**Kick-off: pneumatic two-jaw radial gripper**

Our dealers want a compressed-air gripper for robots that tend machines and pack parts. Its two jaws swing right out of the way, 90 degrees each, so the robot can back off without a retracting stroke. Users bolt on their own fingers. We plan 600 a year at a dealer list price near 1,500 euros, so works cost must stay under 550.

**What it must do**
- Close with 100 N m in total, 50 a jaw, at 6 bar with the jaws parallel, and go at least 2 degrees past parallel.
- Hold a 3.78 kg workpiece by friction.
- Carry 1,320 N along each jaw and 35 N m sideways. A part sometimes touches one jaw only; that must do no harm.
- Swing in 0.6 s or less with finger inertia of 155 kg cm² a jaw.
- Repeat within 0.1 mm.

**Limits**
- 115 mm wide, 85 mm deep with air fittings, 275 mm high with jaws closed; 4.5 kg.
- Filtered air, 2 to 8 bar; 5 to 90 °C; IP20; food-grade lubricants.

**What it meets**
- Adapter on top: four M8 on 85 x 42 mm with 12 H7 sleeves, and two air holes 85 mm apart, 7 mm forward of the middle.
- Flat mounting on the rear: two M8, 82 mm apart, 92.5 mm below the adapter face, with 12 H7 sleeves.
- Fingers: two M10 a jaw, 40 mm apart, with 16 H7 sleeves.
- Hoses: G1/8. The dealers' round 4 mm magnetic switches for C-slots must report "gripped" and "open".

We mill, turn and grind in house, but have no jig grinder. Outside we can call on foundries, forges, sheet-metal shops, moulders for plastic and rubber, heat treaters, platers and the usual catalogue suppliers.

## Design

**A quarter turn and 100 N m from one piston**

The moment is needed only where the jaws grip. The rest of the swing just moves fingers. That decides the gearing.

A rack and two pinions would give an even moment. I size it at the brief's limits. A bore of 83 x 58 mm gives 2,335 N at 6 bar on the rod side. Each millimetre of stroke costs about two of height, one in the cylinder and one in the jaw room, so the stroke can reach about 60 mm. That is 140 J, spread over 93 degrees (1.62 rad): 86 N m before losses. It fails.

So I use a slotted link. A yoke on the piston rod carries two pins, and each runs in a curved slot in its jaw's arm. One arc of 32 mm radius is enough. With the jaws parallel, the moment on both jaws is the piston force times 79 mm. Around 45 degrees that lever is only 14 mm, so the jaws swing fast and weakly there. The stroke is 45.4 mm for -3 to +90 degrees.

The required thrust sets the bore. A round one at the depth limit loses 16.5 mm to the air fittings and 10 mm to walls. That leaves 58.5 mm, and after losses 97 to 104 N m, which straddles the target with all the depth used. An oval of 68 x 50 mm uses width that the jaws need anyway, in a body 60 mm deep. Its area is 2,863 mm², or 2,662 mm² beside the 16 mm rod.

The piston closes the jaws by rising, so closing gets the smaller area: 2,662 x 0.6 = 1,597 N. The seals take about 60 N, and 1,537 N x 79 mm = 121 N m. I estimate that friction of 0.05 to 0.1 in the bushes leaves 112 to 103 N m.

**Rollers, slots and a shop without a jig grinder**

Each jaw's slot takes 2.24 kN at the grip. The arm is a fork straddling the yoke, so two rollers share it, 1.12 kN each. A 16 mm roller on 9.3 mm of flank presses with 0.418 x √(1,120 x 210,000 / (9.3 x 10)), about 660 MPa. Both jaws blocked at 8 bar bring an estimated 1,300 MPa, one alone up to 1,800.

That needs a hard slot. Case-hardening would distort it, and we can't grind it true afterwards. I mill the jaws from pre-hardened wear steel plate of 450 HB instead, slot and pivot bore from one zero, with no quench to follow. This also saves an outside operation. The slot is open at its tip, so a jaw hooks onto its rollers at assembly.

The jaw bar is 20 x 35.9 mm and reaches 95 mm below the pivot. The finger threads lie 33 and 73 mm below it. At the lower one, 50 N m is 685 N. Two faces with a friction of 0.1 hold 137 N, against 37 N of workpiece weight.

Each jaw turns on a 14 mm pivot in two bought flanged bushes, lined with PTFE. The 1,320 N gives 1,320 / (2 x 14 x 10) = 4.7 MPa. The side moment works on bush centres 46 mm apart: 35,000 / 46 = 760 N, or 5.4 MPa. With the cam and grip forces at 6 bar added, the worse bush carries 1.5 kN across the jaw and 1.8 kN along it: 2.3 kN, or 17 MPa. The flanges take the side thrust.

**Keeping the yoke straight**

With both jaws on the work, the slots push the pins inward equally and the yoke cancels the thrusts. With one jaw alone on the work at parallel, 1,597 N x 2.62 = 4.2 kN pushes the yoke sideways. Left to the rod and its bush, that would put over 2 kN sideways on the piston's guide band, so each pin end carries a bronze shoe in a groove in the housing cheek. I allow 1.5 kN a shoe, 23 MPa on its flank, and 2 kN at 8 bar.

The shoes have 0.05 mm of play, because the yoke runs in two pairs of grooves at once. Groove flanks, shoes and pin holes are therefore gauged. Their tolerances can still add up to 2 x (0.02 + 0.01 + 0.01) = 0.08 mm, so the worst parts would bind. The drive pins are case-hardened and ground, with 10 mm journals and 0.5 mm root radii. Their worst case is one jaw held near 13 degrees while opening, when the full piston area pushes with 2,290 N at 8 bar. That raises the side thrust from 5.6 kN, when closing at parallel, to 10.1 kN, and a shoe's load from 2 to 3.6 kN, 55 MPa on its flank. The shoe then bends its journal with 3,600 N x 12.8 mm / 98 mm³ = 470 MPa, about 890 MPa at the root with a notch factor of 1.9. I take 900 as the lasting limit. Journals of 8 mm with 0.4 mm radii would see 1,740.

Thick journals leave less metal round them. The yoke keeps 2.15 mm of wall outside each pin. Taken as a clamped beam, that wall carries the piston's whole thrust at 8 bar with 2,290 x 11.7 / 12 / 10.4 = 215 MPa, on top of about 410 from the press fit. With one jaw held while opening, two shoes also pull a pin outward with 7.2 kN. The walls above and below it, 2 x 2.15 x 13.5 = 58 mm², take that at 124 MPa. Doubled for the edge of the hole that is about 250, or 660 with the press fit. The held jaw's pin brings thrust and pull at once, at most 215 + 250 + 410 = 875 MPa. The yoke's 42CrMo4, quenched and tempered, yields at 750, so that wall needs a closer sum or more metal. A jaw's arm is weakest below the inner end of its slot, when that jaw alone is held near 13 degrees while opening. Each plate of the fork then sees 5,150 N x 18.2 mm / 246 mm³ = 380 MPa, about 430 with the direct pull. The wear steel yields above 1,000.

**Cylinder, damper and air**

The housing is one piece of 7075 aluminium, hard anodised, about 1.5 kg. In steel it would weigh over 4 kg and use up the mass limit. A casting would need a pattern and still the same machining, so at 600 a year I mill it from solid. The cover closes the bore with an oval spigot, an O-ring and four M5 screws. It lies 0.3 mm below the top face, so the adapter bears on the housing alone.

The aluminium piston has a moulded nitrile seal squeezed 10%, and a PTFE guide band. In mid-swing an average stroke speed of 99 mm/s on the 14 mm lever turns the fingers at 7.1 rad/s. The fingers of both jaws then hold 0.0155 x 7.1² = 0.78 J, which the open stop may have to take. The speed is uneven, so I allow 2 J. So the piston floats on the rod between two polyurethane rings, each squeezed from 4 to 3.5 mm. The length of the rod's stem sets the squeeze, not the fitter's torque.

The rod is hard-chromed 42CrMo4 in a bronze bush. The bush lifts out under a circlip, so the seal below it can be changed.

Each G1/8 port takes a turned brass fitting with a fixed 1.65 mm orifice. I estimate 0.46 s to close. From each port a slanted drilling meets an upright channel beside the bore. The channels start in the top face as the hose-free ports, shut by M8 set screws. Air through the adapter bypasses the orifices, so those users need throttles in their lines.

Two magnets in the piston work the switches, which sit in C-slots in the rear face. Their leads lie in 4 mm deep grooves and leave on the left, clear of a plate on the top or rear. For a rear mounting, the switches are set first.

**Order of assembly**

1. Rod seal, bush and circlip go in from above, and the pivot bushes from the jaw room.
2. Yoke, pins, rod, rollers and shoes go in from below as one group. The yoke screw gets its full torque once the shoes have centred the yoke.
3. Each jaw hooks onto its rollers. Its pivot goes in from the front and is locked by a set screw.
4. Damper, piston and cover follow from above, then fittings and switches.
5. The gripper is tested for leaks at 8 bar and for smooth running at 2 bar.

All greases are food-grade. The open jaw room lets slots and shoes be regreased without dismantling.

**Check against the brief**

- Closing moment: 103 to 112 N m estimated at parallel; to be tested. At +7 degrees it falls to 86 to 96.
- Travel: met, -3 to +90 degrees against -2 to +90.
- Workpiece: met at 6 bar and at rest, 137 N of hold against 37 N with the grip at the lower finger thread. Longer fingers, lower pressure and fast robot moves eat into that margin.
- Jaw loads: met on bush pressure, 17 MPa with both loads and the grip at 6 bar together, against about 140 for such lined bushes in slow motion.
- One jaw alone: not shown yet, and to be tested. At 8 bar the pin root sees about 890 MPa, with one jaw held near 13 degrees while opening, against a lasting limit of 900. The yoke's wall may pass its yield. Larger root radii and thicker walls have to be worked out before release.
- Swing time: 0.46 s estimated; to be tested with the heaviest fingers.
- Repeatability: to be tested for like strokes, which is how the trade states it. When a side load reverses, 0.06 mm of play at the pins lets the jaw tips shift 0.19 mm. For 0.1 mm there too, that play would have to halve to 0.03 mm, and the housing's growth at 90 °C takes all of that. So this point stays open: the dealers must be asked whether they can allow for the shift.
- Size: met with the ports plugged, 101 x 76.5 x 245.5 mm with the jaws at -3 degrees, against 115 x 85 x 275. Hose fittings replace the plugs and must stand out no more than 11 mm; they are still to be chosen.
- Mass: met, 3.64 kg against 4.5.
- Air and temperature: to be tested. At 90 °C the housing's groove spacing grows 0.03 mm more than the yoke, out of 0.05 mm of play. The tolerances don't fit in the rest, so they must be cut, or the shoes matched to each housing. The switches' rating for 90 °C has to be confirmed.
- Food-grade lubricants: met. IP20: met for the switches, the only electrical parts. The jaw room is open, so the machine must guard fingers.
- Mounting, finger and hose interfaces: met, with M8 on 85 x 42 mm and 82 mm apart, air holes 85 mm apart, M10 40 mm apart, and G1/8. The switches fit their slots; where they switch is to be tested.
- Cost: not costed; it has to be, against the 550 euros, before release. Milling from solid, pre-hardened jaws and catalogue bushes serve it.

Air pressure alone holds the grip. If it fails, the part can drop. So the box also holds a bought pilot-operated check valve to trap the air, and a hand vent to free the jaws. Users fit the valve in the closing line just before the gripper, since on the port itself it would break the 85 mm depth limit, and the vent between valve and gripper. The valve's pilot line branches off the opening line. In hose-free use, valve and vent go in the line to the adapter. How long the trapped air then holds 3.78 kg has to be tested.

design.py (build123d, millimetres) builds the pieces and their assembly, and ends with product, the parts list, where each made piece names the folder of its shop programs. Its other words: bodies: what moves as one, the first standing still; joins: how the copies of a body hold; joints: a tree, each at 0 in the pose drawn; flexible: thin and springy; stops: copies that meet at the end of a range; loops: pins that close a linkage; cables: drawn only; order: each copy with the way it comes from, and how far; show: about six seconds of the product at work; stands: false if it is held, hung or bolted down; mounted: what a wall, door or bench holds; part_of: the larger machine; in_place: wound, tied or threaded where it sits; carries: the load of its use; yearly: how many are made in a year; spec: the ratings, loads, sizes and flows of such a product; drives: what moves each axis; tools: tool points with their payload; tolerances: datums, sizes and fits that matter, by piece. Part 1 of 2:

FILE: design.py
"""Pneumatic two-jaw radial gripper, size 100, 90 degrees a jaw.

Air on an oval piston moves a yoke. Lined rollers on the yoke's two pins run in curved slots of the
forked base jaws: down opens, up closes, with 100 N m at 6 bar when the jaws are parallel.
"""
from math import acos, asin, cos, degrees, pi, radians, sin, tan

from build123d import *


# Threads: major diameter -> pitch, tap drill
M5, M8, M10, G18 = 5, 8, 10, 9.73  # G18 is G1/8 to ISO 228
PITCH = {M5: 0.8, M8: 1.25, M10: 1.5, G18: 0.907}
TAP_DRILL = {M5: 4.2, M8: 6.8, M10: 8.5, G18: 8.8}
TAP_ROOM = 3  # pitches of drilled hole under a blind thread
LEAD = 0.5  # lead-in chamfer
BREAK = 0.3  # edge break

# Housing; heights count from its lower edge
WIDTH, DEPTH, HEIGHT = 100, 60, 185
BEVEL, CORNER = 2, 9
OPENING_W, OPENING_H = 37, 71
PIVOT_X, PIVOT_Z, PIVOT_D, PIVOT_MOUTH_D = 37, 35, 14, 14.3
PIVOT_PROUD = 0.5  # a pivot's chamfer stands out of the front
PIN_X = 17.5  # drive pins and their guide grooves
GROOVE_W, GROOVE_DEPTH = 14, 4.2  # the width as anodised
GROOVE_TOP, GROOVE_RUNOUT_D, GROOVE_RELIEF = 63.7, 25, 1  # the run-out is sunk to clear the shoe's end
SEAM_Z, SEAM_DEPTH = 62, 0.15
CROSS_X, CROSS_Z, CROSS_BORE_D, CROSS_BORE_DEPTH = 41, 92.5, 11.2, 8.5  # for ISO 4762 M6
CROSS_THREAD = 18  # M8 from behind
KIT_X, KIT_Z, KIT_Y, KIT_THREAD = 41, 20, 24, 8  # M5 for the sensor kit, through and under the cheeks
MOUNT_X, MOUNT_Y, MOUNT_THREAD = 42.5, 21, 18  # M8 in the top face
SLEEVE_D, SLEEVE_SEAT = 12, 3  # H7 seats for the adapter's centring sleeves
M8_CLEAR = 8.4

# Cover
COVER_W, COVER_SEAT, COVER_GAP = 69, 9, 0.4
COVER_SUNK = 0.3  # so the adapter bears on the housing alone
COVER_Z, COVER_T = HEIGHT - COVER_SEAT, COVER_SEAT - COVER_SUNK
SPIGOT_H, SPIGOT_PLAY = 7, 0.05
STOP_D, STOP_H = 36, 2  # stop bosses on cover and piston
HEAD_ROOM_D, HEAD_ROOM_H = 16, 6  # for the piston screw
COVER_SCREW_X, COVER_SCREW_Y, COVER_THREAD = 29, 24, 10
COVER_HOLE_D, COVER_SINK_D, COVER_SINK = 5.5, 9, 5.5  # for ISO 4762 M5
COVER_CORD, COVER_GLAND, COVER_GLAND_W = 2, 1.6, 2.7

# Cylinder and piston
BORE_L, BORE_W, STROKE = 68, 50, 45.4
BORE_LEAD, BORE_LEAD_ANGLE = 0.4, 30  # lead-ins for the seals: into the spigot's seat, and from there into the bore
BORE_LEAD_H = BORE_LEAD / tan(radians(BORE_LEAD_ANGLE))
PISTON_H, PISTON_GAP = 24, 0.2
BORE_TOP = COVER_Z - SPIGOT_H
FLOOR_Z = BORE_TOP - STOP_H - PISTON_H - STROKE
BAND_Z, BAND_W, BAND_T, BAND_PLAY = 6.5, 4, 1.5, 0.05  # the play leaves room for both coats and for heat
BAND_GLAND = BAND_T + BAND_PLAY
SEAL_Z, SEAL_GLAND, SEAL_GLAND_W = 13, 2.7, 4.6  # leaves the seal room to bulge and swell
SEAL_W, SEAL_H, SEAL_LIP_R = 3.6, 3, 0.7  # section of the piston seal, squeezed 10%
WEB_Z, WEB_T, RECESS_D = 8, 6, 29
STEM_CORD, STEM_GLAND_D, STEM_GLAND_W = 1.5, 14.3, 2
MAGNET_X, MAGNET_Y, MAGNET_D, MAGNET_H = 17.5, 18.5, 5, 3  # 6.7 mT at the switch, and 1.3 in the side lobes
MAGNET_HOLE_D, MAGNET_HOLE_H = 5.1, 3.2

# Damper: the piston floats between two squeezed rings
DAMPER_D, DAMPER_BORE, DAMPER_FREE, DAMPER_FITTED, DAMPER_DRAFT = 26, 12.4, 4, 3.5, 1
DISC_T = 3
SEAT_CHAMFER = 0.6  # at both ends of the damper seat's bore, to clear the stem's root radius
STEM_D, STEM_PLAY = 12, 0.08
STEM_L = DISC_T + 2 * DAMPER_FITTED + WEB_T

# Slotted link; jaw angles count from parallel, opening positive
CLOSED_ANGLE, OPEN_ANGLE, POSE_ANGLE = -3, 90, -2.3
PIN_HIGH = 27  # drive pins above the pivots at the closed stop
PIN_OFFSET = PIVOT_X - PIN_X
# The slot is one arc. Its lever is 80 to 70 mm from -3 to +7 degrees, and 14 to 25 mm beyond 25 degrees.
CAM_R, CAM_X, CAM_Z = 32, -49.4, 11.4  # its radius, and its centre from the pivot
# The slot is milled in pre-hardened steel, as the shop has no jig grinder to true it after a quench
CAM_MOUTH, CAM_END = 48, -7  # its ends, in degrees about that centre
# With one jaw alone held near 13 degrees while opening at 8 bar, the journals' roots see 780 MPa
PIN_D, PIN_L, PIN_PLAY, PIN_ROOT_R = 10, 44.6, 0.01, 0.5  # journals 10 g5, ground with their root radii; their ends stay inside the shoes
PIN_SEAT_D, PIN_SEAT_L, PIN_PRESS = 11.7, 15, 0.03  # the thick middle, collar included
COLLAR_D, COLLAR_L, COLLAR_SINK_D = 13.2, 2, 13.7
ROLLER_D, ROLLER_L, CAM_PLAY, SIDE_PLAY = 16, 10, 0.06, 0.1
ROLLER_BORE, ROLLER_BUSH_PRESS, ROLLER_BUSH_BORE = 12, 0.04, 10.02  # H7 for a lined bush to ISO 3547, and its bore as fitted
# With one jaw alone on the work, 3 kN press two shoes on their flanks at 23 MPa
SHOE_L, SHOE_T, SHOE_R, SHOE_BEVEL_L, SHOE_BEVEL_ANGLE = 20, 4.4, 1, 4.5, 30
SHOE_PLAY = 0.05
GROOVE_TOLERANCE, SHOE_TOLERANCE, PIN_POSITION = 0.02, 0.01, 0.02  # flanks each way, and the zone of the yoke's pin holes
YOKE_T, YOKE_H = 16, 16
COLLAR_SINK = (YOKE_T - PIN_SEAT_L) / 2 + COLLAR_L
PILOT_D, PILOT_L, PILOT_SEAT, PILOT_PLAY = 12, 4, 4.5, 0.04

# Rod, its guide and seal
ROD_D, ROD_PLAY, ROD_FLATS, ROD_FLATS_L = 16, 0.08, 14, 6  # the chrome takes up half of this play
ROD_LEAD, ROD_LEAD_L, ROD_THREAD, ROD_ROOT_R = 0.7, 2, 16, 0.5
ROD_L = FLOOR_Z + STROKE + WEB_Z - DAMPER_FITTED - DISC_T - (PIVOT_Z + PIN_HIGH + YOKE_H / 2)
ROD_BUSH_D, ROD_BUSH_L, ROD_BUSH_PLAY = 28, 11, 0.03  # a slip fit: it lifts out for a seal change
CLIP_T, CLIP_W, CLIP_LUG, CLIP_EYE_D, CLIP_GAP = 1.2, 2.9, 4.8, 2, 8  # DIN 472
CLIP_GROOVE_D, CLIP_GROOVE_W, CLIP_LAND = 29.4, 1.3, 2.1  # DIN 472
CLIP_Z = FLOOR_Z - CLIP_LAND - CLIP_GROOVE_W
ROD_BUSH_Z = CLIP_Z - ROD_BUSH_L
ROD_SEAL_D, ROD_SEAL_H, ROD_SEAL_SEAT, ROD_HOLE_D = 22, 4, 4.5, 19  # wiped dirt falls out of the hole
LIP_T, LIP_PRESS, WIPER_H = 1, 0.25, 1.5

# Base jaws; sizes count from the pivot
JAW_T, JAW_W, JAW_L, JAW_OUTER, JAW_EDGE = 20, 35.9, 95, 13, 0.4
JAW_INNER = JAW_OUTER - JAW_T
SHOULDER_Z = 11  # the back of the cam arm rises inward at 45 degrees from here
ARM_R, ARM_FILLET, HEEL_R = 36.4, 9, 18
HEEL_X, HEEL_Z = -PIVOT_Z, PIVOT_X - WIDTH / 2  # the heel carries the opening flank, and stays within the housing when open
FORK_W, HUB_R, HUB_SLOPE = 17, 11, 60
FINGER_Z, FINGER_PITCH, FINGER_SEAT_D, FINGER_SEAT, FINGER_SINK = -33, 40, 16, 6, 0.75  # M10, sleeve seats 16 H7
FINGER_HOLES = (FINGER_Z, FINGER_Z - FINGER_PITCH)
SET_SCREW_L, PIVOT_FLAT_W, PIVOT_PLAY, PULL_THREAD = 8, 10, 0.04, 14
PIVOT_FLAT = JAW_OUTER - SET_SCREW_L  # the set screw has 4.5 turns in the jaw's wall, and carries only the bushes' friction
PIVOT_BUSH_D, PIVOT_BUSH_L, PIVOT_BUSH_PRESS = 16, 10, 0.05  # flanged bushes in H7 seats
FLANGE_D, FLANGE_T, FLANGE_SINK_D = 22, 1, 22.5  # the flanges are the jaws' thrust faces
FLANGE_Y = (JAW_W + SIDE_PLAY) / 2
BUSH_LEAD, PULLER_ROOM = 0.8, 1  # a puller's claws reach behind the front bushes

# Air: port A (left) opens, port B (right) closes
PORT_X, PORT_Z, PORT_THREAD, PORT_DRILLED = 31.5, 150, 8.5, 10  # G1/8 ports to ISO 1179, their depths
CHANNEL_X, CHANNEL_Y, DIRECT_THREAD = 42.5, -7, 13  # begin as hose-free ports, M8 so that a drill reaches their depth
DIRECT_PLUG_L, DIRECT_PLUG_SUNK = 10, 0.5  # the face round them stays flat for the adapter's O-rings
LINK_D, LINK_ANGLE = 3, 30  # slanted drilling from port to channel
LINK_L = (DEPTH / 2 + CHANNEL_Y) / cos(radians(LINK_ANGLE))
LINK_X = CHANNEL_X - LINK_L * sin(radians(LINK_ANGLE))
WINDOW_D, WINDOW_H, WINDOW_BITE = 32, 3, 1.6  # opens a channel into the bore
WINDOW_Z = {-1: BORE_TOP - WINDOW_H, 1: FLOOR_Z}
CHANNEL_END = {-1: PORT_Z - LINK_D, 1: FLOOR_Z + WINDOW_H - LEAD}
HEX_AF, HEX_L, HEX_CHAMFER, NOTCH_PITCH, NOTCH_W, NOTCH_D = 13, 13, 0.8, 3.4, 0.6, 14
NIPPLE_L, NIPPLE_LEAD, RELIEF_L, RELIEF_D, SOCKET_THREAD, SOCKET_DRILLED = 8, 0.6, 1.5, 8.4, 7.5, 10
ORIFICE_D = 1.65  # the jaws close in about 0.46 s, and open a little faster
GASKET_D, GASKET_T = 13, 1
PLUG_D, PLUG_HEAD, PLUG_L, PLUG_KEY = 14, 2.5, 6, 5
PLUG_SEAL_D, PLUG_CORD, PLUG_RIM, PLUG_GLAND = 10.5, 1, 0.5, 0.8
HEX_TURN = {-1: 19, 1: 30}  # as tightened

# Magnetic switches in C-slots of the rear face
SLOT_X, SLOT_Y, SLOT_D, SLOT_MOUTH, SLOT_END = 21, 27.4, 4.2, 3, 118  # for round switches of 4
ENTRY_W, ENTRY_DEPTH = 5, 4.8  # pockets under the slots let a switch in while the gripper stays mounted
SWITCH_D, SWITCH_L, SWITCH_TIP = 4, 22, 2  # it senses at SWITCH_TIP from the end without the lead
SWITCH_SPAN = 4.2  # tripping at 2.5 mT, it is on while the magnet is this near
SWITCH_MARGIN = 1.5  # "gripping" goes off this far before the closed stop, "open" comes on this far before the open one
CABLE_D, CABLE_BEND_R, CABLE_WAY_DEPTH = 2.1, 8, 4  # the leads lie below the rear face, clear of either mounting plate
CABLE_Z = {1: 80, -1: 150}  # where they leave the left side

BAR, BAR_MAX, STROKE_SECONDS = 6, 8, 0.46
ROD_SIDE_AREA = (BORE_L - BORE_W) * BORE_W + pi / 4 * (BORE_W**2 - ROD_D**2)

UP = (Align.CENTER, Align.CENTER, Align.MIN)
DOWN = (Align.CENTER, Align.CENTER, Align.MAX)
SIDES = (1, -1)


def on_face(point, outward):
    """A place on a face, its z axis pointing out of the metal."""
    return Plane(point, z_dir=outward).location


def hole(d, depth, lead=0):
    """A hole with a chamfered mouth, down from each active location."""
    Cylinder(d / 2, depth, align=DOWN, mode=Mode.SUBTRACT)
    if lead:
        Cone(d / 2, d / 2 + lead, lead, align=DOWN, mode=Mode.SUBTRACT)


def tapped_hole(size, depth, lead=LEAD):
    """A blind thread with the tap drill's hole under it."""
    hole(size, depth, lead)
    hole(TAP_DRILL[size], depth + TAP_ROOM * PITCH[size])


def drilled_hole(d, depth):
    """A blind hole that ends in the drill's 118 degree point."""
    hole(d, depth)
    with Locations((0, 0, -depth)):
        Cone(0, d / 2, d / 2 / tan(radians(59)), align=DOWN, mode=Mode.SUBTRACT)


def oval(inset=0):
    """The bore's outline, drawn in by inset."""
    with BuildSketch() as outline:
        SlotOverall(BORE_L - 2 * inset, BORE_W - 2 * inset)
    return outline.sketch


def oval_groove(z, width, inset):
    """A groove round an oval body, its middle at z."""
    extrude(Pos(0, 0, z) * (oval(-1) - oval(inset)), width / 2, both=True, mode=Mode.SUBTRACT)


def window_centre(side):
    """Centre of the round cut that reaches from the bore into an air channel."""
    channel = Vector(side * CHANNEL_X, CHANNEL_Y)
    outward = (channel - Vector(side * (BORE_L - BORE_W) / 2, 0)).normalized()
    return channel - outward * ((WINDOW_D + TAP_DRILL[M8]) / 2 - WINDOW_BITE)


def cable_way(side):
    """Start, corner and end (x, z) of a lead's groove, from its C-slot to the left side."""
    return [(side * SLOT_X, CABLE_Z[side] + side * 2 * CABLE_BEND_R), (side * SLOT_X, CABLE_Z[side]), (-WIDTH / 2, CABLE_Z[side])]


def ring(d, bore, length, edge=0, bore_edge=0):
    """A plain ring standing on z = 0, with chamfered ends."""
    with BuildPart() as part:
        Cylinder(d / 2, length, align=UP)
        if edge:
            chamfer(part.edges().filter_by(GeomType.CIRCLE), edge)
        Hole(bore / 2)
        if bore_edge:
            chamfer(part.edges().filter_by(GeomType.CIRCLE).group_by(SortBy.RADIUS)[0], bore_edge)
    return part.part


def housing_outline():
    with BuildSketch() as outline:
        Rectangle(WIDTH, HEIGHT, align=(Align.CENTER, Align.MIN))
        chamfer(outline.vertices().group_by(Axis.Y)[0], CORNER)
    return outline.sketch


def make_housing():
    half_w, half_d, floors = WIDTH / 2, DEPTH / 2, OPENING_W + 2 * GROOVE_DEPTH
    front, rear, below = (0, -1, 0), (0, 1, 0), (0, 0, -1)
    with BuildPart() as part:
        extrude(Plane.XZ * housing_outline(), half_d, both=True)
        chamfer(part.faces().filter_by(Axis.Y).edges().filter_by(lambda e: e.center().Z < HEIGHT - 1), BEVEL)

        # Jaw opening, with two guide grooves in each cheek
        Box(WIDTH, OPENING_W, OPENING_H, align=UP, mode=Mode.SUBTRACT)
        with BuildSketch(*[Plane.YZ.offset(s * PIN_X) for s in SIDES]):
            with GridLocations(floors - GROOVE_RUNOUT_D, 0, 2, 1):
                SlotCenterToCenter(2 * GROOVE_TOP, GROOVE_RUNOUT_D, rotation=90)
            with Locations((0, GROOVE_TOP)), GridLocations(floors + 2 * GROOVE_RELIEF - GROOVE_RUNOUT_D, 0, 2, 1):
                Circle(GROOVE_RUNOUT_D / 2)
        extrude(amount=GROOVE_W / 2, both=True, mode=Mode.SUBTRACT)
        with BuildSketch():
            with GridLocations(2 * PIN_X, 0, 2, 1):
                Rectangle(GROOVE_W + 2 * BREAK, floors + 2 * BREAK)
        extrude(amount=BREAK, taper=45, mode=Mode.SUBTRACT)

        # Cover seat and oval cylinder
        with Locations((0, 0, COVER_Z)):
            Box(COVER_W + 2 * COVER_GAP, DEPTH, COVER_SEAT, align=UP, mode=Mode.SUBTRACT)
            with GridLocations(2 * COVER_SCREW_X, 2 * COVER_SCREW_Y, 2, 2):
                tapped_hole(M5, COVER_THREAD, BREAK)
        extrude(Pos(0, 0, FLOOR_Z) * oval(), COVER_Z - FLOOR_Z, mode=Mode.SUBTRACT)

        # The spigot's seat is wider than the bore, so the piston seal goes in clear of the upper window's edge
        extrude(Pos(0, 0, WINDOW_Z[-1]) * oval(-BORE_LEAD), COVER_Z - WINDOW_Z[-1], mode=Mode.SUBTRACT)
        for z, inset in ((COVER_Z, -BORE_LEAD), (WINDOW_Z[-1], 0)):
            loft([Pos(0, 0, z - BORE_LEAD_H) * oval(inset), Pos(0, 0, z) * oval(inset - BORE_LEAD)], mode=Mode.SUBTRACT)

        # Seats of the rod bush, its circlip and the rod seal
        with Locations((0, 0, FLOOR_Z)):
            hole(ROD_BUSH_D, FLOOR_Z - ROD_BUSH_Z, BREAK)
            hole(ROD_HOLE_D, FLOOR_Z - OPENING_H)
        with Locations((0, 0, CLIP_Z)):
            Cylinder(CLIP_GROOVE_D / 2, CLIP_GROOVE_W, align=UP, mode=Mode.SUBTRACT)
        with Locations((0, 0, ROD_BUSH_Z)):
            hole(ROD_SEAL_D, ROD_SEAL_SEAT, LEAD)

        # Air ways: port, slanted link, upright channel, window into the bore
        for s in SIDES:
            with Locations(on_face((s * PORT_X, -half_d, PORT_Z), front)):
                hole(G18, PORT_THREAD, BREAK)
                drilled_hole(TAP_DRILL[G18], PORT_DRILLED)
            with Locations(on_face((s * LINK_X, -half_d, PORT_Z), Vector(front).rotate(Axis.Z, -s * LINK_ANGLE))):
                hole(LINK_D, LINK_L)
            with Locations((s * CHANNEL_X, CHANNEL_Y, HEIGHT)):
                hole(M8, DIRECT_THREAD, BREAK)
                drilled_hole(TAP_DRILL[M8], HEIGHT - CHANNEL_END[s])
            with Locations(window_centre(s) + (0, 0, WINDOW_Z[s])):
                Cylinder(WINDOW_D / 2, WINDOW_H, align=UP, mode=Mode.SUBTRACT)

        # Pivot bush seats, in line from behind; the bushes go in from the jaw opening
        with Locations(*[on_face((s * PIVOT_X, half_d, PIVOT_Z), rear) for s in SIDES]):
            hole(PIVOT_BUSH_D, half_d + FLANGE_Y + PIVOT_BUSH_L + PULLER_ROOM, BREAK)
            hole(PIVOT_MOUTH_D, DEPTH)
        with Locations(*[on_face((s * PIVOT_X, t * (FLANGE_Y + FLANGE_T), PIVOT_Z), (0, -t, 0)) for s in SIDES for t in SIDES]):
            Cylinder(FLANGE_SINK_D / 2, FLANGE_T, align=UP, mode=Mode.SUBTRACT)
            hole(PIVOT_BUSH_D, BUSH_LEAD, BUSH_LEAD)

        # Mounting from the top, from the front and from behind
        with Locations((0, 0, HEIGHT)), GridLocations(2 * MOUNT_X, 2 * MOUNT_Y, 2, 2):
            hole(SLEEVE_D, SLEEVE_SEAT, BREAK)
            tapped_hole(M8, MOUNT_THREAD, 0)
        with Locations(*[on_face((s * CROSS_X, -half_d, CROSS_Z), front) for s in SIDES]):
            hole(CROSS_BORE_D, CROSS_BORE_DEPTH)
            hole(TAP_DRILL[M8], DEPTH)
        with Locations(*[on_face((s * CROSS_X, half_d, CROSS_Z), rear) for s in SIDES]):
            hole(SLEEVE_D, SLEEVE_SEAT, BREAK)
            hole(M8, CROSS_THREAD)

        # Threads for the sensor kit
        with Locations(*[on_face((s * KIT_X, t * half_d, KIT_Z), (0, t, 0)) for s in SIDES for t in SIDES]):
            hole(M5, half_d)
        with Locations(*[on_face((0, t * KIT_Y, 0), below) for t in SIDES]):
            tapped_hole(M5, KIT_THREAD)

        # C-slots for the switches, their entry pockets, and the grooves for their leads
        with Locations(*[(s * SLOT_X, SLOT_Y, COVER_Z) for s in SIDES]):
            hole(SLOT_D, COVER_Z - SLOT_END)
        with BuildSketch(Plane.XZ.offset(-half_d)):
            with Locations(*[(s * SLOT_X, (COVER_Z + SLOT_END) / 2) for s in SIDES]):
                Rectangle(SLOT_MOUTH, COVER_Z - SLOT_END)
        extrude(amount=half_d - SLOT_Y, mode=Mode.SUBTRACT)
        with BuildSketch(Plane.XZ.offset(-half_d)):
            with Locations(*[(s * SLOT_X, SLOT_END - SWITCH_L / 2) for s in SIDES]):
                SlotCenterToCenter(SWITCH_L, ENTRY_W, rotation=90)
        extrude(amount=ENTRY_DEPTH, mode=Mode.SUBTRACT)
        for s in SIDES:
            with BuildSketch(Plane.XZ.offset(-half_d)):
                with BuildLine():
                    FilletPolyline(*cable_way(s), radius=CABLE_BEND_R)
                    offset(amount=SLOT_MOUTH / 2)
                make_face()
            extrude(amount=CABLE_WAY_DEPTH, mode=Mode.SUBTRACT)

        # The fine line across the front
        with BuildSketch(Plane.YZ):
            with Locations((-half_d, SEAM_Z)):
                RegularPolygon(SEAM_DEPTH, 4)
        extrude(amount=half_w, both=True, mode=Mode.SUBTRACT)
    return part.part


def make_cover():
    """z = 0 is the face that lies on the housing."""
    with BuildPart() as part:
        extrude(oval(SPIGOT_PLAY - BORE_LEAD), -SPIGOT_H)
        chamfer(part.edges().group_by(Axis.Z)[0], LEAD)
        oval_groove(-SPIGOT_H / 2, COVER_GLAND_W, COVER_GLAND - BORE_LEAD)
        Box(COVER_W, DEPTH, COVER_T, align=UP)
        with Locations(on_face((0, 0, -SPIGOT_H - STOP_H), (0, 0, -1))):
            Cylinder(STOP_D / 2, STOP_H, align=DOWN)
            hole(HEAD_ROOM_D, HEAD_ROOM_H)
        with Locations((0, 0, COVER_T)), GridLocations(2 * COVER_SCREW_X, 2 * COVER_SCREW_Y, 2, 2):
            CounterBoreHole(COVER_HOLE_D / 2, COVER_SINK_D / 2, COVER_SINK, COVER_T)
    return part.part


def make_piston():
    with BuildPart() as part:
        extrude(Pos(0, 0, STOP_H) * oval(PISTON_GAP), PISTON_H - STOP_H)
        chamfer(part.faces().filter_by(Axis.Z).edges(), LEAD)
        Cylinder(STOP_D / 2, STOP_H, align=UP)
        oval_groove(BAND_Z, BAND_W, BAND_GLAND)
        oval_groove(SEAL_Z, SEAL_GLAND_W, SEAL_GLAND)
        Cylinder(RECESS_D / 2, WEB_Z, align=UP, mode=Mode.SUBTRACT)
        with Locations((0, 0, PISTON_H)):
            hole(RECESS_D, PISTON_H - WEB_Z - WEB_T)
            with Locations(*[(s * MAGNET_X, MAGNET_Y) for s in SIDES]):
                hole(MAGNET_HOLE_D, MAGNET_HOLE_H, BREAK)
        with Locations(on_face((0, 0, WEB_Z), (0, 0, -1))):
            hole(STEM_D, WEB_T, BREAK)
        with Locations((0, 0, WEB_Z + WEB_T / 2)):
            Cylinder(STEM_GLAND_D / 2, STEM_GLAND_W, mode=Mode.SUBTRACT)
    return part.part


def make_piston_seal():
    """Moulded oval. Its flat back keeps it from rolling, and grease lies between its two lips."""
    with BuildPart() as part:
        with BuildSketch(Plane.YZ.offset((BORE_L - BORE_W) / 2)) as section:
            with Locations((BORE_W / 2 - SEAL_GLAND, 0)):
                Rectangle(SEAL_H - SEAL_LIP_R, SEAL_W, align=(Align.MIN, Align.CENTER))
                with Locations(*[(SEAL_H - SEAL_LIP_R, s * (SEAL_W / 2 - SEAL_LIP_R)) for s in SIDES]):
                    Circle(SEAL_LIP_R)
            fillet(section.vertices().sort_by_distance((BORE_W / 2 - SEAL_LIP_R, 0))[:2], BREAK)
        sweep(path=oval(SEAL_GLAND).wire())
    return part.part


def make_piston_rod():
    """z = 0 is the shoulder that stands on the yoke."""
    with BuildPart() as part:
        Cylinder((ROD_D - ROD_PLAY) / 2, ROD_L - ROD_LEAD_L, align=UP)
        with Locations((0, 0, ROD_L)):
            Cone((ROD_D - ROD_PLAY) / 2, ROD_D / 2 - ROD_LEAD, ROD_LEAD_L, align=DOWN)
            Cylinder((STEM_D - STEM_PLAY) / 2, STEM_L, align=UP)
        Cylinder((PILOT_D - PILOT_PLAY) / 2, PILOT_L, align=DOWN)
        ends = part.edges().filter_by(GeomType.CIRCLE).sort_by(Axis.Z)
        chamfer([ends[0], ends[-1]], LEAD)
        fillet([part.edges().filter_by(GeomType.CIRCLE).sort_by_distance((0, 0, z))[0] for z in (0, ROD_L)], ROD_ROOT_R)
        with Locations((0, 0, ROD_L + STEM_L), on_face((0, 0, -PILOT_L), (0, 0, -1))):
            tapped_hole(M8, ROD_THREAD, 0)
        with GridLocations(ROD_FLATS + ROD_D, 0, 2, 1):
            Box(ROD_D, ROD_D, ROD_FLATS_L, align=UP, mode=Mode.SUBTRACT)
    return part.part


def make_yoke():
    """The origin lies midway between the drive pins."""
    with BuildPart() as part:
        with BuildSketch(Plane.XZ):
            SlotCenterToCenter(2 * PIN_X, YOKE_H)
        extrude(amount=YOKE_T / 2, both=True)
        with Locations(*[on_face((s * PIN_X, -YOKE_T / 2, 0), (0, -1, 0)) for s in SIDES]):
            hole(COLLAR_SINK_D, COLLAR_SINK)
            with Locations((0, 0, -COLLAR_SINK)):
                hole(PIN_SEAT_D, YOKE_T, BREAK)
        with Locations(*[on_face((s * PIN_X, YOKE_T / 2, 0), (0, 1, 0)) for s in SIDES]):
            hole(PIN_SEAT_D, BREAK, BREAK)
        with Locations((0, 0, YOKE_H / 2)):
            hole(PILOT_D, PILOT_SEAT, LEAD)
            hole(M8_CLEAR, YOKE_H)
    return part.part


def make_drive_pin():
    """Pressed into the yoke up to its collar, which lies toward -z; each journal takes a roller and a shoe."""
    with BuildPart() as part:
        Cylinder((PIN_SEAT_D + PIN_PRESS) / 2, PIN_SEAT_L)
        chamfer(part.edges().sort_by(Axis.Z)[-1], BREAK)
        with Locations((0, 0, -PIN_SEAT_L / 2)):
            Cylinder(COLLAR_D / 2, COLLAR_L, align=UP)
        Cylinder((PIN_D - PIN_PLAY) / 2, PIN_L)
        ends = part.edges().filter_by(GeomType.CIRCLE).sort_by(Axis.Z)
        chamfer([ends[0], ends[-1]], BREAK)
        fillet([part.edges().filter_by(GeomType.CIRCLE).sort_by_distance((0, 0, s * PIN_SEAT_L / 2))[0] for s in SIDES], PIN_ROOT_R)
    return part.part


def cam_track():
    """Centre line of the jaw's slot, from beyond its open mouth inward; x outward, y up."""
    with BuildLine() as track:
        CenterArc((CAM_X, CAM_Z), CAM_R, CAM_MOUTH, CAM_END - CAM_MOUTH)
    return track.wire()


def jaw_outline():
    """The bar and its cam arm, seen along the pivot."""
    with BuildSketch() as outline:
        Polygon((HEEL_X, HEEL_Z), (JAW_OUTER, HEEL_Z), (JAW_OUTER, SHOULDER_Z), (HEEL_X, SHOULDER_Z + JAW_OUTER - HEEL_X), align=None)
        fillet(outline.vertices().sort_by_distance((HEEL_X, HEEL_Z))[0], HEEL_R)
        Circle(ARM_R, mode=Mode.INTERSECT)
        with Locations((JAW_OUTER, HEEL_Z)):
            Rectangle(JAW_T, JAW_L + HEEL_Z, align=Align.MAX)
        fillet(outline.vertices().sort_by_distance((JAW_INNER, HEEL_Z))[0], ARM_FILLET)
        chamfer(outline.vertices().group_by(Axis.Y)[0], JAW_EDGE)
    return outline.sketch


def make_base_jaw():
    """The right jaw, parallel, with its pivot on the y axis."""
    with BuildPart() as part:
        extrude(Plane.XZ * jaw_outline(), JAW_W / 2, both=True)
        chamfer(part.faces().filter_by(Axis.Y).edges(), JAW_EDGE)

        # Fork: between its two plates only the hub and the back remain
        with BuildSketch(Plane.XZ):
            with BuildLine():
                wall = Line((-HUB_R, -ARM_R), (-HUB_R, 0))
                hub = JernArc(wall @ 1, wall % 1, HUB_R, HUB_SLOPE - 90)
                back = PolarLine(hub @ 1, ARM_R, HUB_SLOPE)
                Polyline(back @ 1, (-2 * ARM_R, (back @ 1).Y), (-2 * ARM_R, -ARM_R), wall @ 0)
            make_face()
        extrude(amount=FORK_W / 2, both=True, mode=Mode.SUBTRACT)

        # Cam slot through both plates
        with BuildSketch(Plane.XZ):
            SlotArc(cam_track(), ROLLER_D + CAM_PLAY)
        extrude(amount=JAW_W, both=True, mode=Mode.SUBTRACT)

        with Locations(*[on_face((0, t * JAW_W / 2, 0), (0, t, 0)) for t in SIDES]):
            hole(PIVOT_D, JAW_W, JAW_EDGE)
        with Locations(on_face((JAW_OUTER, 0, 0), (1, 0, 0))):
            hole(M8, JAW_OUTER, FINGER_SINK)
        with Locations(*[on_face((JAW_OUTER, 0, z), (1, 0, 0)) for z in FINGER_HOLES]):
            hole(FINGER_SEAT_D, FINGER_SEAT, FINGER_SINK)
        with Locations(*[on_face((JAW_INNER, 0, z), (-1, 0, 0)) for z in FINGER_HOLES]):
            hole(M10, JAW_T, FINGER_SINK)
    return part.part


def make_pivot():
    """Its front end, with the thread for a puller, points to +z; the set screw's flat to +x."""
    with BuildPart() as part:
        with Locations((0, 0, -DEPTH / 2)):
            Cylinder((PIVOT_D - PIVOT_PLAY) / 2, DEPTH + PIVOT_PROUD, align=UP)
        chamfer(part.edges().filter_by(GeomType.CIRCLE), LEAD)
        with Locations((0, 0, DEPTH / 2 + PIVOT_PROUD)):
            tapped_hole(M8, PULL_THREAD, BREAK)
        with Locations((PIVOT_FLAT + PIVOT_D / 2, 0, 0)):
            Box(PIVOT_D, PIVOT_D, PIVOT_FLAT_W, mode=Mode.SUBTRACT)
    return part.part


def make_cam_roller():
    return ring(ROLLER_D, ROLLER_BORE, ROLLER_L, BREAK, BREAK)


def make_guide_shoe():
    """It swivels on the end of a drive pin; its groove turns it into line and keeps it on."""
    with BuildPart() as part:
        Box(GROOVE_W, SHOE_L, SHOE_T, align=UP)
        back = part.faces().sort_by(Axis.Z)[-1]
        chamfer(back.edges().filter_by(Axis.X), SHOE_BEVEL_L, angle=SHOE_BEVEL_ANGLE, reference=back)
        with BuildSketch():
            RectangleRounded(GROOVE_W - SHOE_PLAY, SHOE_L, SHOE_R)
        extrude(amount=SHOE_T, mode=Mode.INTERSECT)
        with Locations(on_face((0, 0, 0), (0, 0, -1))):
            hole(PIN_D, SHOE_T, BREAK)
    return part.part


def make_rod_bush():
    return ring(ROD_BUSH_D - ROD_BUSH_PLAY, ROD_D, ROD_BUSH_L, BREAK, BREAK)


def make_damper_seat():
    return ring(DAMPER_D, STEM_D, DISC_T, BREAK, SEAT_CHAMFER)


def make_damper_cap():
    return ring(DAMPER_D, M8_CLEAR, DISC_T, BREAK, BREAK)


def make_damper_ring():
    # Drawn at its free height, though the piston screw squeezes it to DAMPER_FITTED
    taper = DAMPER_FREE * tan(radians(DAMPER_DRAFT))
    with BuildPart() as part:
        Cone(DAMPER_D / 2, DAMPER_D / 2 - taper, DAMPER_FREE, align=UP)
        Cone(DAMPER_BORE / 2, DAMPER_BORE / 2 + taper, DAMPER_FREE, align=UP, mode=Mode.SUBTRACT)
    return part.part


def make_throttle_fitting():
    """G1/8 outside and inside; z = 0 is the face on the sealing ring."""
    corner_r = HEX_AF / 2 / cos(radians(30))
    with BuildPart() as part:
        Cylinder(corner_r + LEAD, HEX_L, align=UP)
        chamfer(part.edges().filter_by(GeomType.CIRCLE), LEAD + HEX_CHAMFER)
        with BuildSketch():
            RegularPolygon(corner_r, 6)
        extrude(amount=HEX_L, mode=Mode.INTERSECT)
        with BuildSketch(*[Plane.XY.offset((HEX_L + s * NOTCH_PITCH) / 2) for s in SIDES]):
            Circle(HEX_AF)
            Circle(NOTCH_D / 2, mode=Mode.SUBTRACT)
        extrude(amount=NOTCH_W / 2, both=True, mode=Mode.SUBTRACT)
        Cylinder(RELIEF_D / 2, RELIEF_L, align=DOWN)
        with Locations((0, 0, -NIPPLE_L)):
            Cylinder(G18 / 2, NIPPLE_L - RELIEF_L, align=UP)
        chamfer(part.edges().sort_by(Axis.Z)[0], NIPPLE_LEAD)
        with Locations((0, 0, HEX_L)):
            hole(G18, SOCKET_THREAD, BREAK)
            drilled_hole(TAP_DRILL[G18], SOCKET_DRILLED)
            hole(ORIFICE_D, HEX_L + NIPPLE_L)
    return part.part


# Bought parts


def key_socket(z, across, depth):
    with BuildSketch(Plane.XY.offset(z)) as socket:
        RegularPolygon(across / 2, 6, major_radius=False)
    extrude(socket.sketch, -depth, mode=Mode.SUBTRACT)


def make_cap_screw(size, length):
    head_d, key = {M5: (8.5, 4), M8: (13, 6)}[size]  # ISO 4762
    with BuildPart() as part:
        Cylinder(head_d / 2, size, align=UP)
        Cylinder(size / 2, length, align=DOWN)
        ends = part.edges().filter_by(GeomType.CIRCLE).sort_by(Axis.Z)
        chamfer([ends[0], ends[-1]], size / 10)
        key_socket(size, key, 0.55 * size)
    return part.part


def make_set_screw(size, length):
    with BuildPart() as part:  # ISO 4026
        Cylinder(size / 2, length, align=DOWN)
        chamfer(part.edges().filter_by(GeomType.CIRCLE), LEAD)
        key_socket(0, size / 2, 0.4 * size)
    return part.part


def make_port_plug():
    """Shuts a port until its hose is connected; an O-ring lies under its head."""
    with BuildPart() as part:
        Cylinder(PLUG_D / 2, PLUG_HEAD, align=UP)
        chamfer(part.edges().filter_by(GeomType.CIRCLE), BREAK / 2)
        Cylinder(PLUG_D / 2 - PLUG_RIM, PLUG_GLAND, align=UP, mode=Mode.SUBTRACT)
        with Locations((0, 0, PLUG_GLAND)):
            Cylinder(G18 / 2, PLUG_L + PLUG_GLAND, align=DOWN)
        chamfer(part.edges().sort_by(Axis.Z)[0], LEAD)
        key_socket(PLUG_HEAD, PLUG_KEY, PLUG_KEY - 1)
        with Locations((0, 0, PLUG_HEAD)):
            hole(PLUG_KEY - BREAK, 1, LEAD + BREAK)
    return part.part


def make_pivot_bush():
    """z = 0 is the thrust face of its flange."""
    with BuildPart() as part:
        Cylinder((PIVOT_BUSH_D + PIVOT_BUSH_PRESS) / 2, PIVOT_BUSH_L, align=UP)
        Cylinder(FLANGE_D / 2, FLANGE_T, align=UP)
        Hole(PIVOT_D / 2)
        rims = part.edges().filter_by(GeomType.CIRCLE).group_by(Axis.Z)
        chamfer(rims[0] + rims[-1], BREAK)
    return part.part


def make_circlip():
    # Drawn as it sits in its groove, and of even width
    with BuildPart() as part:
        with BuildSketch():
            Circle(CLIP_GROOVE_D / 2)
            Circle(CLIP_GROOVE_D / 2 - CLIP_W, mode=Mode.SUBTRACT)
            Rectangle(CLIP_GROOVE_D, CLIP_GAP + CLIP_LUG, align=(Align.MIN, Align.CENTER), mode=Mode.SUBTRACT)
            eye = degrees(asin((CLIP_GAP + CLIP_LUG) / (CLIP_GROOVE_D - CLIP_LUG)))
            with PolarLocations((CLIP_GROOVE_D - CLIP_LUG) / 2 - BREAK, 2, -eye, 2 * eye, endpoint=True):
                Circle(CLIP_LUG / 2 - BREAK)
                Circle(CLIP_EYE_D / 2, mode=Mode.SUBTRACT)
        extrude(amount=CLIP_T)
    return part.part


def make_cover_seal():
    # An O-ring stretched into an oval groove, drawn with its cord unsqueezed
    with BuildPart() as part:
        path = oval(COVER_GLAND / 2 - BORE_LEAD).wire()
        with BuildSketch(Plane(path @ 0, x_dir=(0, 0, 1), z_dir=path % 0)):
            Circle(COVER_CORD / 2)
        sweep(path=path)
    return part.part


def make_o_ring(bore, cord):
    with BuildPart() as part:
        Torus((bore + cord) / 2, cord / 2)
    return part.part


def make_rod_seal():
    # A U-cup toward the cylinder and a wiper toward the jaws; the lips are drawn as they are before fitting
    inner, outer = ROD_D / 2, ROD_SEAL_D / 2
    with BuildPart() as part:
        with BuildSketch(Plane.XZ):
            Polygon((inner + LIP_PRESS, 0), (inner - LIP_PRESS, -WIPER_H), (inner + LIP_T / 2, -WIPER_H), (inner + LIP_PRESS + LIP_T, 0),
                    (outer, 0), (outer + LIP_PRESS, ROD_SEAL_H / 2), (outer + LIP_PRESS, ROD_SEAL_H),
                    (outer + LIP_PRESS - LIP_T, ROD_SEAL_H), ((inner + outer) / 2, ROD_SEAL_H - 1.5 * LIP_T),
                    (inner - LIP_PRESS + LIP_T, ROD_SEAL_H), (inner - LIP_PRESS, ROD_SEAL_H), (inner - LIP_PRESS, ROD_SEAL_H / 2), align=None)
        revolve(axis=Axis.Z)
    return part.part


def make_guide_band():
    with BuildPart() as part:  # a cut strip, drawn without the gap between its ends
        extrude(oval(BAND_PLAY) - oval(BAND_GLAND), (BAND_W - SIDE_PLAY) / 2, both=True)
    return part.part


def make_magnet():
    with BuildPart() as part:
        Cylinder(MAGNET_D / 2, MAGNET_H, align=UP)
    return part.part


def make_switch():
    """A round body with a rib in the slot's mouth; its screw jacks it against the slot's lips."""
    screw_d, lift = 2, (SLOT_D - SWITCH_D) / 2
    with BuildPart() as part:
        with BuildSketch():
            with Locations((0, lift)):
                Circle(SWITCH_D / 2)
            Rectangle(SLOT_MOUTH - 2 * lift, DEPTH / 2 - SLOT_Y, align=(Align.CENTER, Align.MIN))
        extrude(amount=SWITCH_L / 2, both=True)
        with Locations((0, (screw_d - SLOT_D) / 2, 0)):
            Sphere(screw_d / 2)
        with Locations(on_face((0, DEPTH / 2 - SLOT_Y, 0), (0, 1, 0))):
            hole(screw_d, 1)
    return part.part


LIFT = JAW_L * cos(radians(POSE_ANGLE)) - (JAW_OUTER - JAW_EDGE) * sin(radians(POSE_ANGLE)) - PIVOT_Z  # the housing's lower edge
CAM_CENTRE = Vector(CAM_X, CAM_Z).rotate(Axis.Z, POSE_ANGLE)
ROLLER_ANGLE = degrees(acos(-(PIN_OFFSET + CAM_CENTRE.X) / CAM_R))  # where the rollers lie on the arc
POSE_DROP = PIN_HIGH - CAM_CENTRE.Y - CAM_R * sin(radians(ROLLER_ANGLE))
YOKE_AT = LIFT + PIVOT_Z + PIN_HIGH - POSE_DROP
PISTON_AT = LIFT + FLOOR_Z + STROKE - POSE_DROP
STEM_AT = YOKE_AT + YOKE_H / 2 + ROD_L
MAGNET_AT = PISTON_AT + PISTON_H - MAGNET_HOLE_H
SWITCH_DROP = {1: SWITCH_MARGIN + SWITCH_SPAN, -1: STROKE - SWITCH_MARGIN + SWITCH_SPAN}  # gripping, its lead down; open, its lead up
SWITCH_AT = {s: MAGNET_AT + MAGNET_H / 2 + POSE_DROP - SWITCH_DROP[s] - s * (SWITCH_L / 2 - SWITCH_TIP) for s in SIDES}


def jaw_place(side):
    return Location((side * PIVOT_X, 0, LIFT + PIVOT_Z)) * Rot(0, 0, 90 - 90 * side) * Rot(0, -POSE_ANGLE, 0)


def along_y(x, y, z, way):
    """A place whose z axis points to the rear (way 1) or to the front (way -1), y from the middle."""
    return Location((x, way * y, z), (-90 * way, 0, 0))


def port_place(side, out):
    return along_y(side * PORT_X, DEPTH / 2 + out, LIFT + PORT_Z, -1) * Rot(0, 0, HEX_TURN[side])

if __name__ == "__main__":
    jaw, pivot, roller, shoe = make_base_jaw(), make_pivot(), make_cam_roller(), make_guide_shoe()
    damper, fitting = make_damper_ring(), make_throttle_fitting()
    port_plug, plug_seal = make_port_plug(), make_o_ring(PLUG_SEAL_D, PLUG_CORD)
    drive_pin, magnet, switch = make_drive_pin(), make_magnet(), make_switch()
    cover_screw, set_screw, channel_plug = make_cap_screw(M5, 12), make_set_screw(M8, SET_SCREW_L), make_set_screw(M8, DIRECT_PLUG_L)
    pivot_bush = make_pivot_bush()
    roller_bush = ring(ROLLER_BORE + ROLLER_BUSH_PRESS, ROLLER_BUSH_BORE, ROLLER_L, BREAK, BREAK)
    gasket = ring(GASKET_D, G18 + SIDE_PLAY, GASKET_T)
    squeeze = (DAMPER_FREE - DAMPER_FITTED) / 2
    assembly = Compound(children=[
        Location((0, 0, LIFT)) * make_housing(),  # Housing-1
        Location((0, 0, LIFT + COVER_Z)) * make_cover(),  # Cover-1
        Location((0, 0, LIFT + COVER_Z - SPIGOT_H / 2)) * make_cover_seal(),  # Cover seal-1
        *[Location((s * COVER_SCREW_X, t * COVER_SCREW_Y, LIFT + COVER_Z + COVER_T - COVER_SINK)) * cover_screw for s in SIDES for t in SIDES],  # Cover screw
        Location((0, 0, LIFT + ROD_BUSH_Z)) * make_rod_bush(),  # Rod bush-1
        Location((0, 0, LIFT + CLIP_Z)) * make_circlip(),  # Circlip-1
        Location((0, 0, LIFT + ROD_BUSH_Z - ROD_SEAL_SEAT)) * make_rod_seal(),  # Rod seal-1
        *[along_y(s * PIVOT_X, FLANGE_Y, LIFT + PIVOT_Z, -t) * pivot_bush for t in SIDES for s in SIDES],  # Pivot bush
        *[port_place(s, 0) * gasket for s in SIDES],  # Sealing ring
        *[port_place(s, GASKET_T) * fitting for s in SIDES],  # Throttle fitting
        *[port_place(s, GASKET_T + HEX_L) * port_plug for s in SIDES],  # Port plug
        *[port_place(s, GASKET_T + HEX_L + PLUG_GLAND / 2) * plug_seal for s in SIDES],  # Plug seal
        *[Location((s * CHANNEL_X, CHANNEL_Y, LIFT + HEIGHT - DIRECT_PLUG_SUNK)) * channel_plug for s in SIDES],  # Channel plug
        *[Location((s * SLOT_X, SLOT_Y, SWITCH_AT[s])) * switch for s in SIDES],  # Magnetic switch
        Location((0, 0, PISTON_AT)) * make_piston(),  # Piston-1
        Location((0, 0, PISTON_AT + SEAL_Z)) * make_piston_seal(),  # Piston seal-1
        Location((0, 0, PISTON_AT + BAND_Z)) * make_guide_band(),  # Guide band-1
        Location((0, 0, PISTON_AT + WEB_Z + WEB_T / 2)) * make_o_ring(STEM_D, STEM_CORD),  # Stem seal-1
        *[Location((s * MAGNET_X, MAGNET_Y, MAGNET_AT)) * magnet for s in SIDES],  # Magnet
        Location((0, 0, STEM_AT)) * make_damper_seat(),  # Damper seat-1
        *[Location((0, 0, PISTON_AT + z - squeeze)) * damper for z in (WEB_Z - DAMPER_FITTED, WEB_Z + WEB_T)],  # Damper ring
        Location((0, 0, STEM_AT + STEM_L)) * make_damper_cap(),  # Damper cap-1
        Location((0, 0, STEM_AT + STEM_L + DISC_T)) * make_cap_screw(M8, 16),  # Piston screw-1
        Location((0, 0, YOKE_AT + YOKE_H / 2)) * make_piston_rod(),  # Piston rod-1
        Location((0, 0, YOKE_AT)) * make_yoke(),  # Yoke-1
        Location((0, 0, YOKE_AT - YOKE_H / 2), (180, 0, 0)) * make_cap_screw(M8, 25),  # Yoke screw-1
        *[along_y(s * PIN_X, 0, YOKE_AT, 1) * drive_pin for s in SIDES],  # Drive pin
        *[along_y(s * PIN_X, YOKE_T / 2 + SIDE_PLAY, YOKE_AT, t) * roller for s in SIDES for t in SIDES],  # Cam roller
        *[along_y(s * PIN_X, YOKE_T / 2 + SIDE_PLAY, YOKE_AT, t) * roller_bush for s in SIDES for t in SIDES],  # Roller bush
        *[along_y(s * PIN_X, YOKE_T / 2 + ROLLER_L + 2 * SIDE_PLAY, YOKE_AT, t) * shoe for s in SIDES for t in SIDES],  # Guide shoe
        *[jaw_place(s) * jaw for s in SIDES],  # Base jaw
        *[jaw_place(s) * Rot(90 * s, 0, 0) * pivot for s in SIDES],  # Pivot
        *[jaw_place(s) * Location((JAW_OUTER, 0, 0), (0, 90, 0)) * set_screw for s in SIDES],  # Set screw
    ])


def copies(name, count):
    return [f"{name}-{n + 1}" for n in range(count)]


def jaw_steps(side, n):
    """A jaw is hooked onto its rollers along the slot's mouth, then pinned."""
    way = Vector(0, -1).rotate(Axis.Z, ROLLER_ANGLE + 2)
    return [
        {"put": [f"Base jaw-{n}"], "from": [side * way.X, 0, way.Y], "travel": 90},
        {"put": [f"Pivot-{n}"], "from": [0, -1, 0], "travel": 70},
        {"put": [f"Set screw-{n}"], "from": [side * cos(radians(POSE_ANGLE)), 0, sin(radians(POSE_ANGLE))], "travel": 20},
    ]


def switch_lead(side):
    """Along the C-slot, round the bend and out of the left side."""
    _, (x, z), (end, _) = cable_way(side)
    along = [["housing", [x, SLOT_Y, at], [0, 0, -side]] for at in (SWITCH_AT[side] - side * SWITCH_L / 2, LIFT + z + side * CABLE_BEND_R)]
    across = [["housing", [at, SLOT_Y, LIFT + z], [-1, 0, 0]] for at in (x - CABLE_BEND_R, end)]
    return {"d": CABLE_D, "finish": "black rubber", "through": along + across}


ABOVE, BELOW, FRONT, REAR = [0, 0, 1], [0, 0, -1], [0, -1, 0], [0, 1, 0]
HARD_ANODISED = "#b3a688 anodised aluminium"
DARK_STEEL = "#68696f blackened steel"
OPEN_STOP, CLOSED_STOP = POSE_DROP - STROKE, POSE_DROP
HANDS = ((1, "right"), (-1, "left"))
SLOT_RANGE = [-2, ROLLER_ANGLE - POSE_ANGLE - CAM_END]
JAW_PLAY = degrees(CAM_PLAY / 2 / (PIVOT_X - PIN_X))
JAW_RANGE = [CLOSED_ANGLE - POSE_ANGLE - JAW_PLAY, OPEN_ANGLE - POSE_ANGLE + JAW_PLAY]

product = {
    "name": "Pneumatic two-jaw radial gripper, size 100, 90 degrees",
    "yearly": 600,
    "pieces": {
        "Housing": {"folder": "housing", "material": "aluminium 7075-T6", "finish": HARD_ANODISED, "threads": [
            {"male": False, "d": G18, "pitch": PITCH[G18], "from": [s * PORT_X, -DEPTH / 2, PORT_Z], "to": [s * PORT_X, PORT_THREAD - DEPTH / 2, PORT_Z]} for s in SIDES]},
        "Cover": {"folder": "cover", "material": "aluminium 7075-T6", "finish": HARD_ANODISED},
        "Piston": {"folder": "piston", "material": "aluminium 7075-T6", "finish": "anodised aluminium"},
        "Piston rod": {"folder": "piston_rod", "material": "alloy steel 42CrMo4", "finish": "chrome"},
        "Yoke": {"folder": "yoke", "material": "alloy steel 42CrMo4", "finish": "blackened steel"},
        "Base jaw": {"folder": "base_jaw", "material": "wear steel 450 HB", "finish": DARK_STEEL},
        "Pivot": {"folder": "pivot", "material": "hardened shaft steel", "finish": DARK_STEEL},
        "Cam roller": {"folder": "cam_roller", "material": "bearing steel 100Cr6", "finish": "steel"},
        "Guide shoe": {"folder": "guide_shoe", "material": "phosphor bronze", "finish": "bronze"},
        "Rod bush": {"folder": "rod_bush", "material": "phosphor bronze", "finish": "bronze"},
        "Damper seat": {"folder": "damper_seat", "material": "alloy steel 42CrMo4", "finish": "blackened steel"},
        "Damper cap": {"folder": "damper_cap", "material": "alloy steel 42CrMo4", "finish": "blackened steel"},
        "Damper ring": {"folder": "damper_ring", "material": "TPU", "finish": "#d9a441 plastic"},
        "Throttle fitting": {"folder": "throttle_fitting", "material": "brass C360", "finish": "nickel", "threads": [
            {"male": True, "d": G18, "pitch": PITCH[G18], "from": [0, 0, -RELIEF_L], "to": [0, 0, -NIPPLE_L]},
            {"male": False, "d": G18, "pitch": PITCH[G18], "from": [0, 0, HEX_L], "to": [0, 0, HEX_L - SOCKET_THREAD]}]},
        "Drive pin": {"folder": "drive_pin", "material": "case-hardening steel 16MnCr5", "finish": "steel"},
        "Piston seal": {"folder": "piston_seal", "material": "rubber NBR", "finish": "black rubber"},
        "Port plug": {"bought": "screw plug G1/8 with hexagon socket and O-ring groove", "material": "brass C360", "finish": "nickel", "grams": 6, "threads": [
            {"male": True, "d": G18, "pitch": PITCH[G18], "from": [0, 0, 0], "to": [0, 0, -PLUG_L]}]},
        "Plug seal": {"bought": "ORING 10.5x1", "material": "rubber NBR"},
        "Sealing ring": {"bought": "hard polyamide sealing ring for G1/8", "material": "PA6", "finish": "dark grey plastic", "grams": 0.1},
        "Channel plug": {"bought": "ISO4026 M8x10"},
        "Cover screw": {"bought": "ISO4762 M5x12"},
        "Piston screw": {"bought": "ISO4762 M8x16"},
        "Yoke screw": {"bought": "ISO4762 M8x25"},
        "Set screw": {"bought": "ISO4026 M8x8", "finish": "zinc steel"},
        "Roller bush": {"bought": "wrapped plain bush ISO 3547 10 x 12 x 10, PTFE-lined bronze", "material": "phosphor bronze", "finish": "bronze", "grams": 2.5},
        "Pivot bush": {"bought": "wrapped flanged bush 14 x 16 x 10, flange 22 x 1, PTFE-lined bronze", "material": "phosphor bronze", "finish": "bronze", "grams": 5},
        "Circlip": {"bought": "internal circlip DIN 472 28 x 1.2", "material": "stainless spring steel 301", "finish": "steel", "grams": 1.8, "flexible": True},
        "Cover seal": {"bought": "O-ring 58 x 2 NBR 70, laid oval", "material": "rubber NBR", "finish": "black rubber", "grams": 0.7},
        "Rod seal": {"bought": "pneumatic U-cup rod seal with wiper lip 16 x 22 x 5.5 NBR", "material": "rubber NBR", "finish": "black rubber", "grams": 0.9},
        "Stem seal": {"bought": "ORING 12x1.5", "material": "rubber NBR"},
        "Guide band": {"bought": "piston guide tape 3.9 x 1.5 PTFE", "material": "PTFE", "finish": "#6b5a45 plastic", "grams": 2.3},
        "Magnet": {"bought": "MAGNET 5x3"},  # a grade for 120 C, which this name leaves out
        "Magnetic switch": {"bought": "magnetic cylinder sensor for 4 mm C-slot, PNP 24 V 50 mA, 2.5 mT, with clamp screw and open-ended three-core lead", "material": "PA6", "finish": "black plastic", "grams": 1},
    },
    "bodies": {
        "housing": ["Housing-1"],
        "piston": ["Piston-1", "Piston seal-1", "Guide band-1", "Stem seal-1", *copies("Magnet", 2), "Damper seat-1", *copies("Damper ring", 2), "Damper cap-1",
                   "Piston screw-1", "Piston rod-1", "Yoke-1", "Yoke screw-1", *copies("Drive pin", 2), *copies("Guide shoe", 4)],
        "right rollers": ["Cam roller-1", "Cam roller-2", "Roller bush-1", "Roller bush-2"],
        "left rollers": ["Cam roller-3", "Cam roller-4", "Roller bush-3", "Roller bush-4"],
        "right jaw": ["Base jaw-1", "Pivot-1", "Set screw-1"],
        "left jaw": ["Base jaw-2", "Pivot-2", "Set screw-2"],
    },
    "joins": [
        *[[bush, "Housing-1", "press"] for bush in copies("Pivot bush", 4)],
        *[[pin, "Yoke-1", "press"] for pin in copies("Drive pin", 2)],
        *[[bush, roller, "press"] for bush, roller in zip(copies("Roller bush", 4), copies("Cam roller", 4))],
        *[[name, "Piston-1", "glue"] for name in copies("Magnet", 2)],
        *[[name, "Piston rod-1", "glue"] for name in ("Piston screw-1", "Yoke screw-1")],
        *[[f"Set screw-{n}", f"Base jaw-{n}", "glue"] for n in (1, 2)],
        *[[name, "Housing-1", "glue"] for name in copies("Cover screw", 4) + copies("Channel plug", 2)],
        *[[name, "Housing-1", "clamp"] for name in copies("Magnetic switch", 2)],
    ],
    "joints": [
        {"name": "piston", "type": "slide", "on": "housing", "moves": "piston", "at": [0, 0, PISTON_AT], "axis": ABOVE, "range": [OPEN_STOP, CLOSED_STOP]},
        {"name": "right jaw", "type": "hinge", "on": "housing", "moves": "right jaw", "at": [PIVOT_X, 0, LIFT + PIVOT_Z], "axis": FRONT, "range": JAW_RANGE},
        {"name": "left jaw", "type": "hinge", "on": "housing", "moves": "left jaw", "at": [-PIVOT_X, 0, LIFT + PIVOT_Z], "axis": REAR, "range": JAW_RANGE},
        # The rollers spin on their pins and roll along the slot
        *[{"name": f"{hand} slot", "type": "hinge", "on": f"{hand} jaw", "moves": f"{hand} rollers", "axis": [0, s, 0], "range": SLOT_RANGE,
           "at": [s * (PIVOT_X + CAM_CENTRE.X), 0, LIFT + PIVOT_Z + CAM_CENTRE.Y]} for s, hand in HANDS],
    ],
    "stops": [
        {"joint": "piston", "at": CLOSED_STOP, "between": ["Piston-1", "Cover-1"]},
        {"joint": "piston", "at": OPEN_STOP, "between": ["Piston-1", "Housing-1"]},
    ],
    "loops": [{"between": [f"{hand} rollers", "piston"], "at": [s * PIN_X, 0, YOKE_AT], "axis": REAR} for s, hand in HANDS],
    # The yoke runs in two pairs of grooves at once: their lapped flanks, the shoes and the pin holes are gauged
    "tolerances": {
        "Housing": {"datums": [[0, DEPTH / 2 - BEVEL, COVER_Z], [0, DEPTH / 2, CROSS_Z], [PIN_X - GROOVE_W / 2, (OPENING_W + GROOVE_DEPTH) / 2, PIVOT_Z]],
                    "features": [{"at": [s * PIN_X + flank * GROOVE_W / 2, t * (OPENING_W + GROOVE_DEPTH) / 2, PIVOT_Z], "place": GROOVE_TOLERANCE}
                                 for s in SIDES for t in SIDES for flank in SIDES]},
        "Guide shoe": {"features": [{"at": [s * (GROOVE_W - SHOE_PLAY) / 2, 0, SHOE_T / 2], "place": SHOE_TOLERANCE} for s in SIDES]},
        "Yoke": {"datums": [[0, -YOKE_T / 2, 0], [PIN_X, 0, 0], [-PIN_X, 0, 0]],
                 "features": [{"at": [s * PIN_X, 0, 0], "size": "H7", "position": PIN_POSITION} for s in SIDES]},
    },
    # The cylinder's closing force at 6 and 8 bar; opening gives 8% more, and the seals take about 60 N of either
    "drives": [{"joint": "piston", "by": ["Housing-1", "Piston-1"], "rated": round(ROD_SIDE_AREA * BAR / 10), "peak": round(ROD_SIDE_AREA * BAR_MAX / 10),
                "speed": round(STROKE / STROKE_SECONDS), "brake": False}],
    "tools": [{"on": "Base jaw-1", "at": [0, 0, LIFT + PIVOT_Z + FINGER_HOLES[1]], "payload_kg": 3.78}],
    # Air: 2 to 8 bar from a 5/2 valve outside; port A to the room above the piston, port B to the room below.
    # A pilot-operated check valve and a hand vent for the line to port B come in the box.
    # The hose-free ports join behind the throttle fittings, so they need throttles in the user's lines.
    # Rail: 24 V DC, 0.1 A, from the controller through each switch's three-core lead (brown plus, blue zero, black signal).
    # Magnetic switch-1 reports gripping from -2 to +4 degrees, and is off when the jaws shut on nothing;
    # Magnetic switch-2 reports open from 86 degrees. Each goes to a PNP input.
    "cables": [switch_lead(s) for s in SIDES],
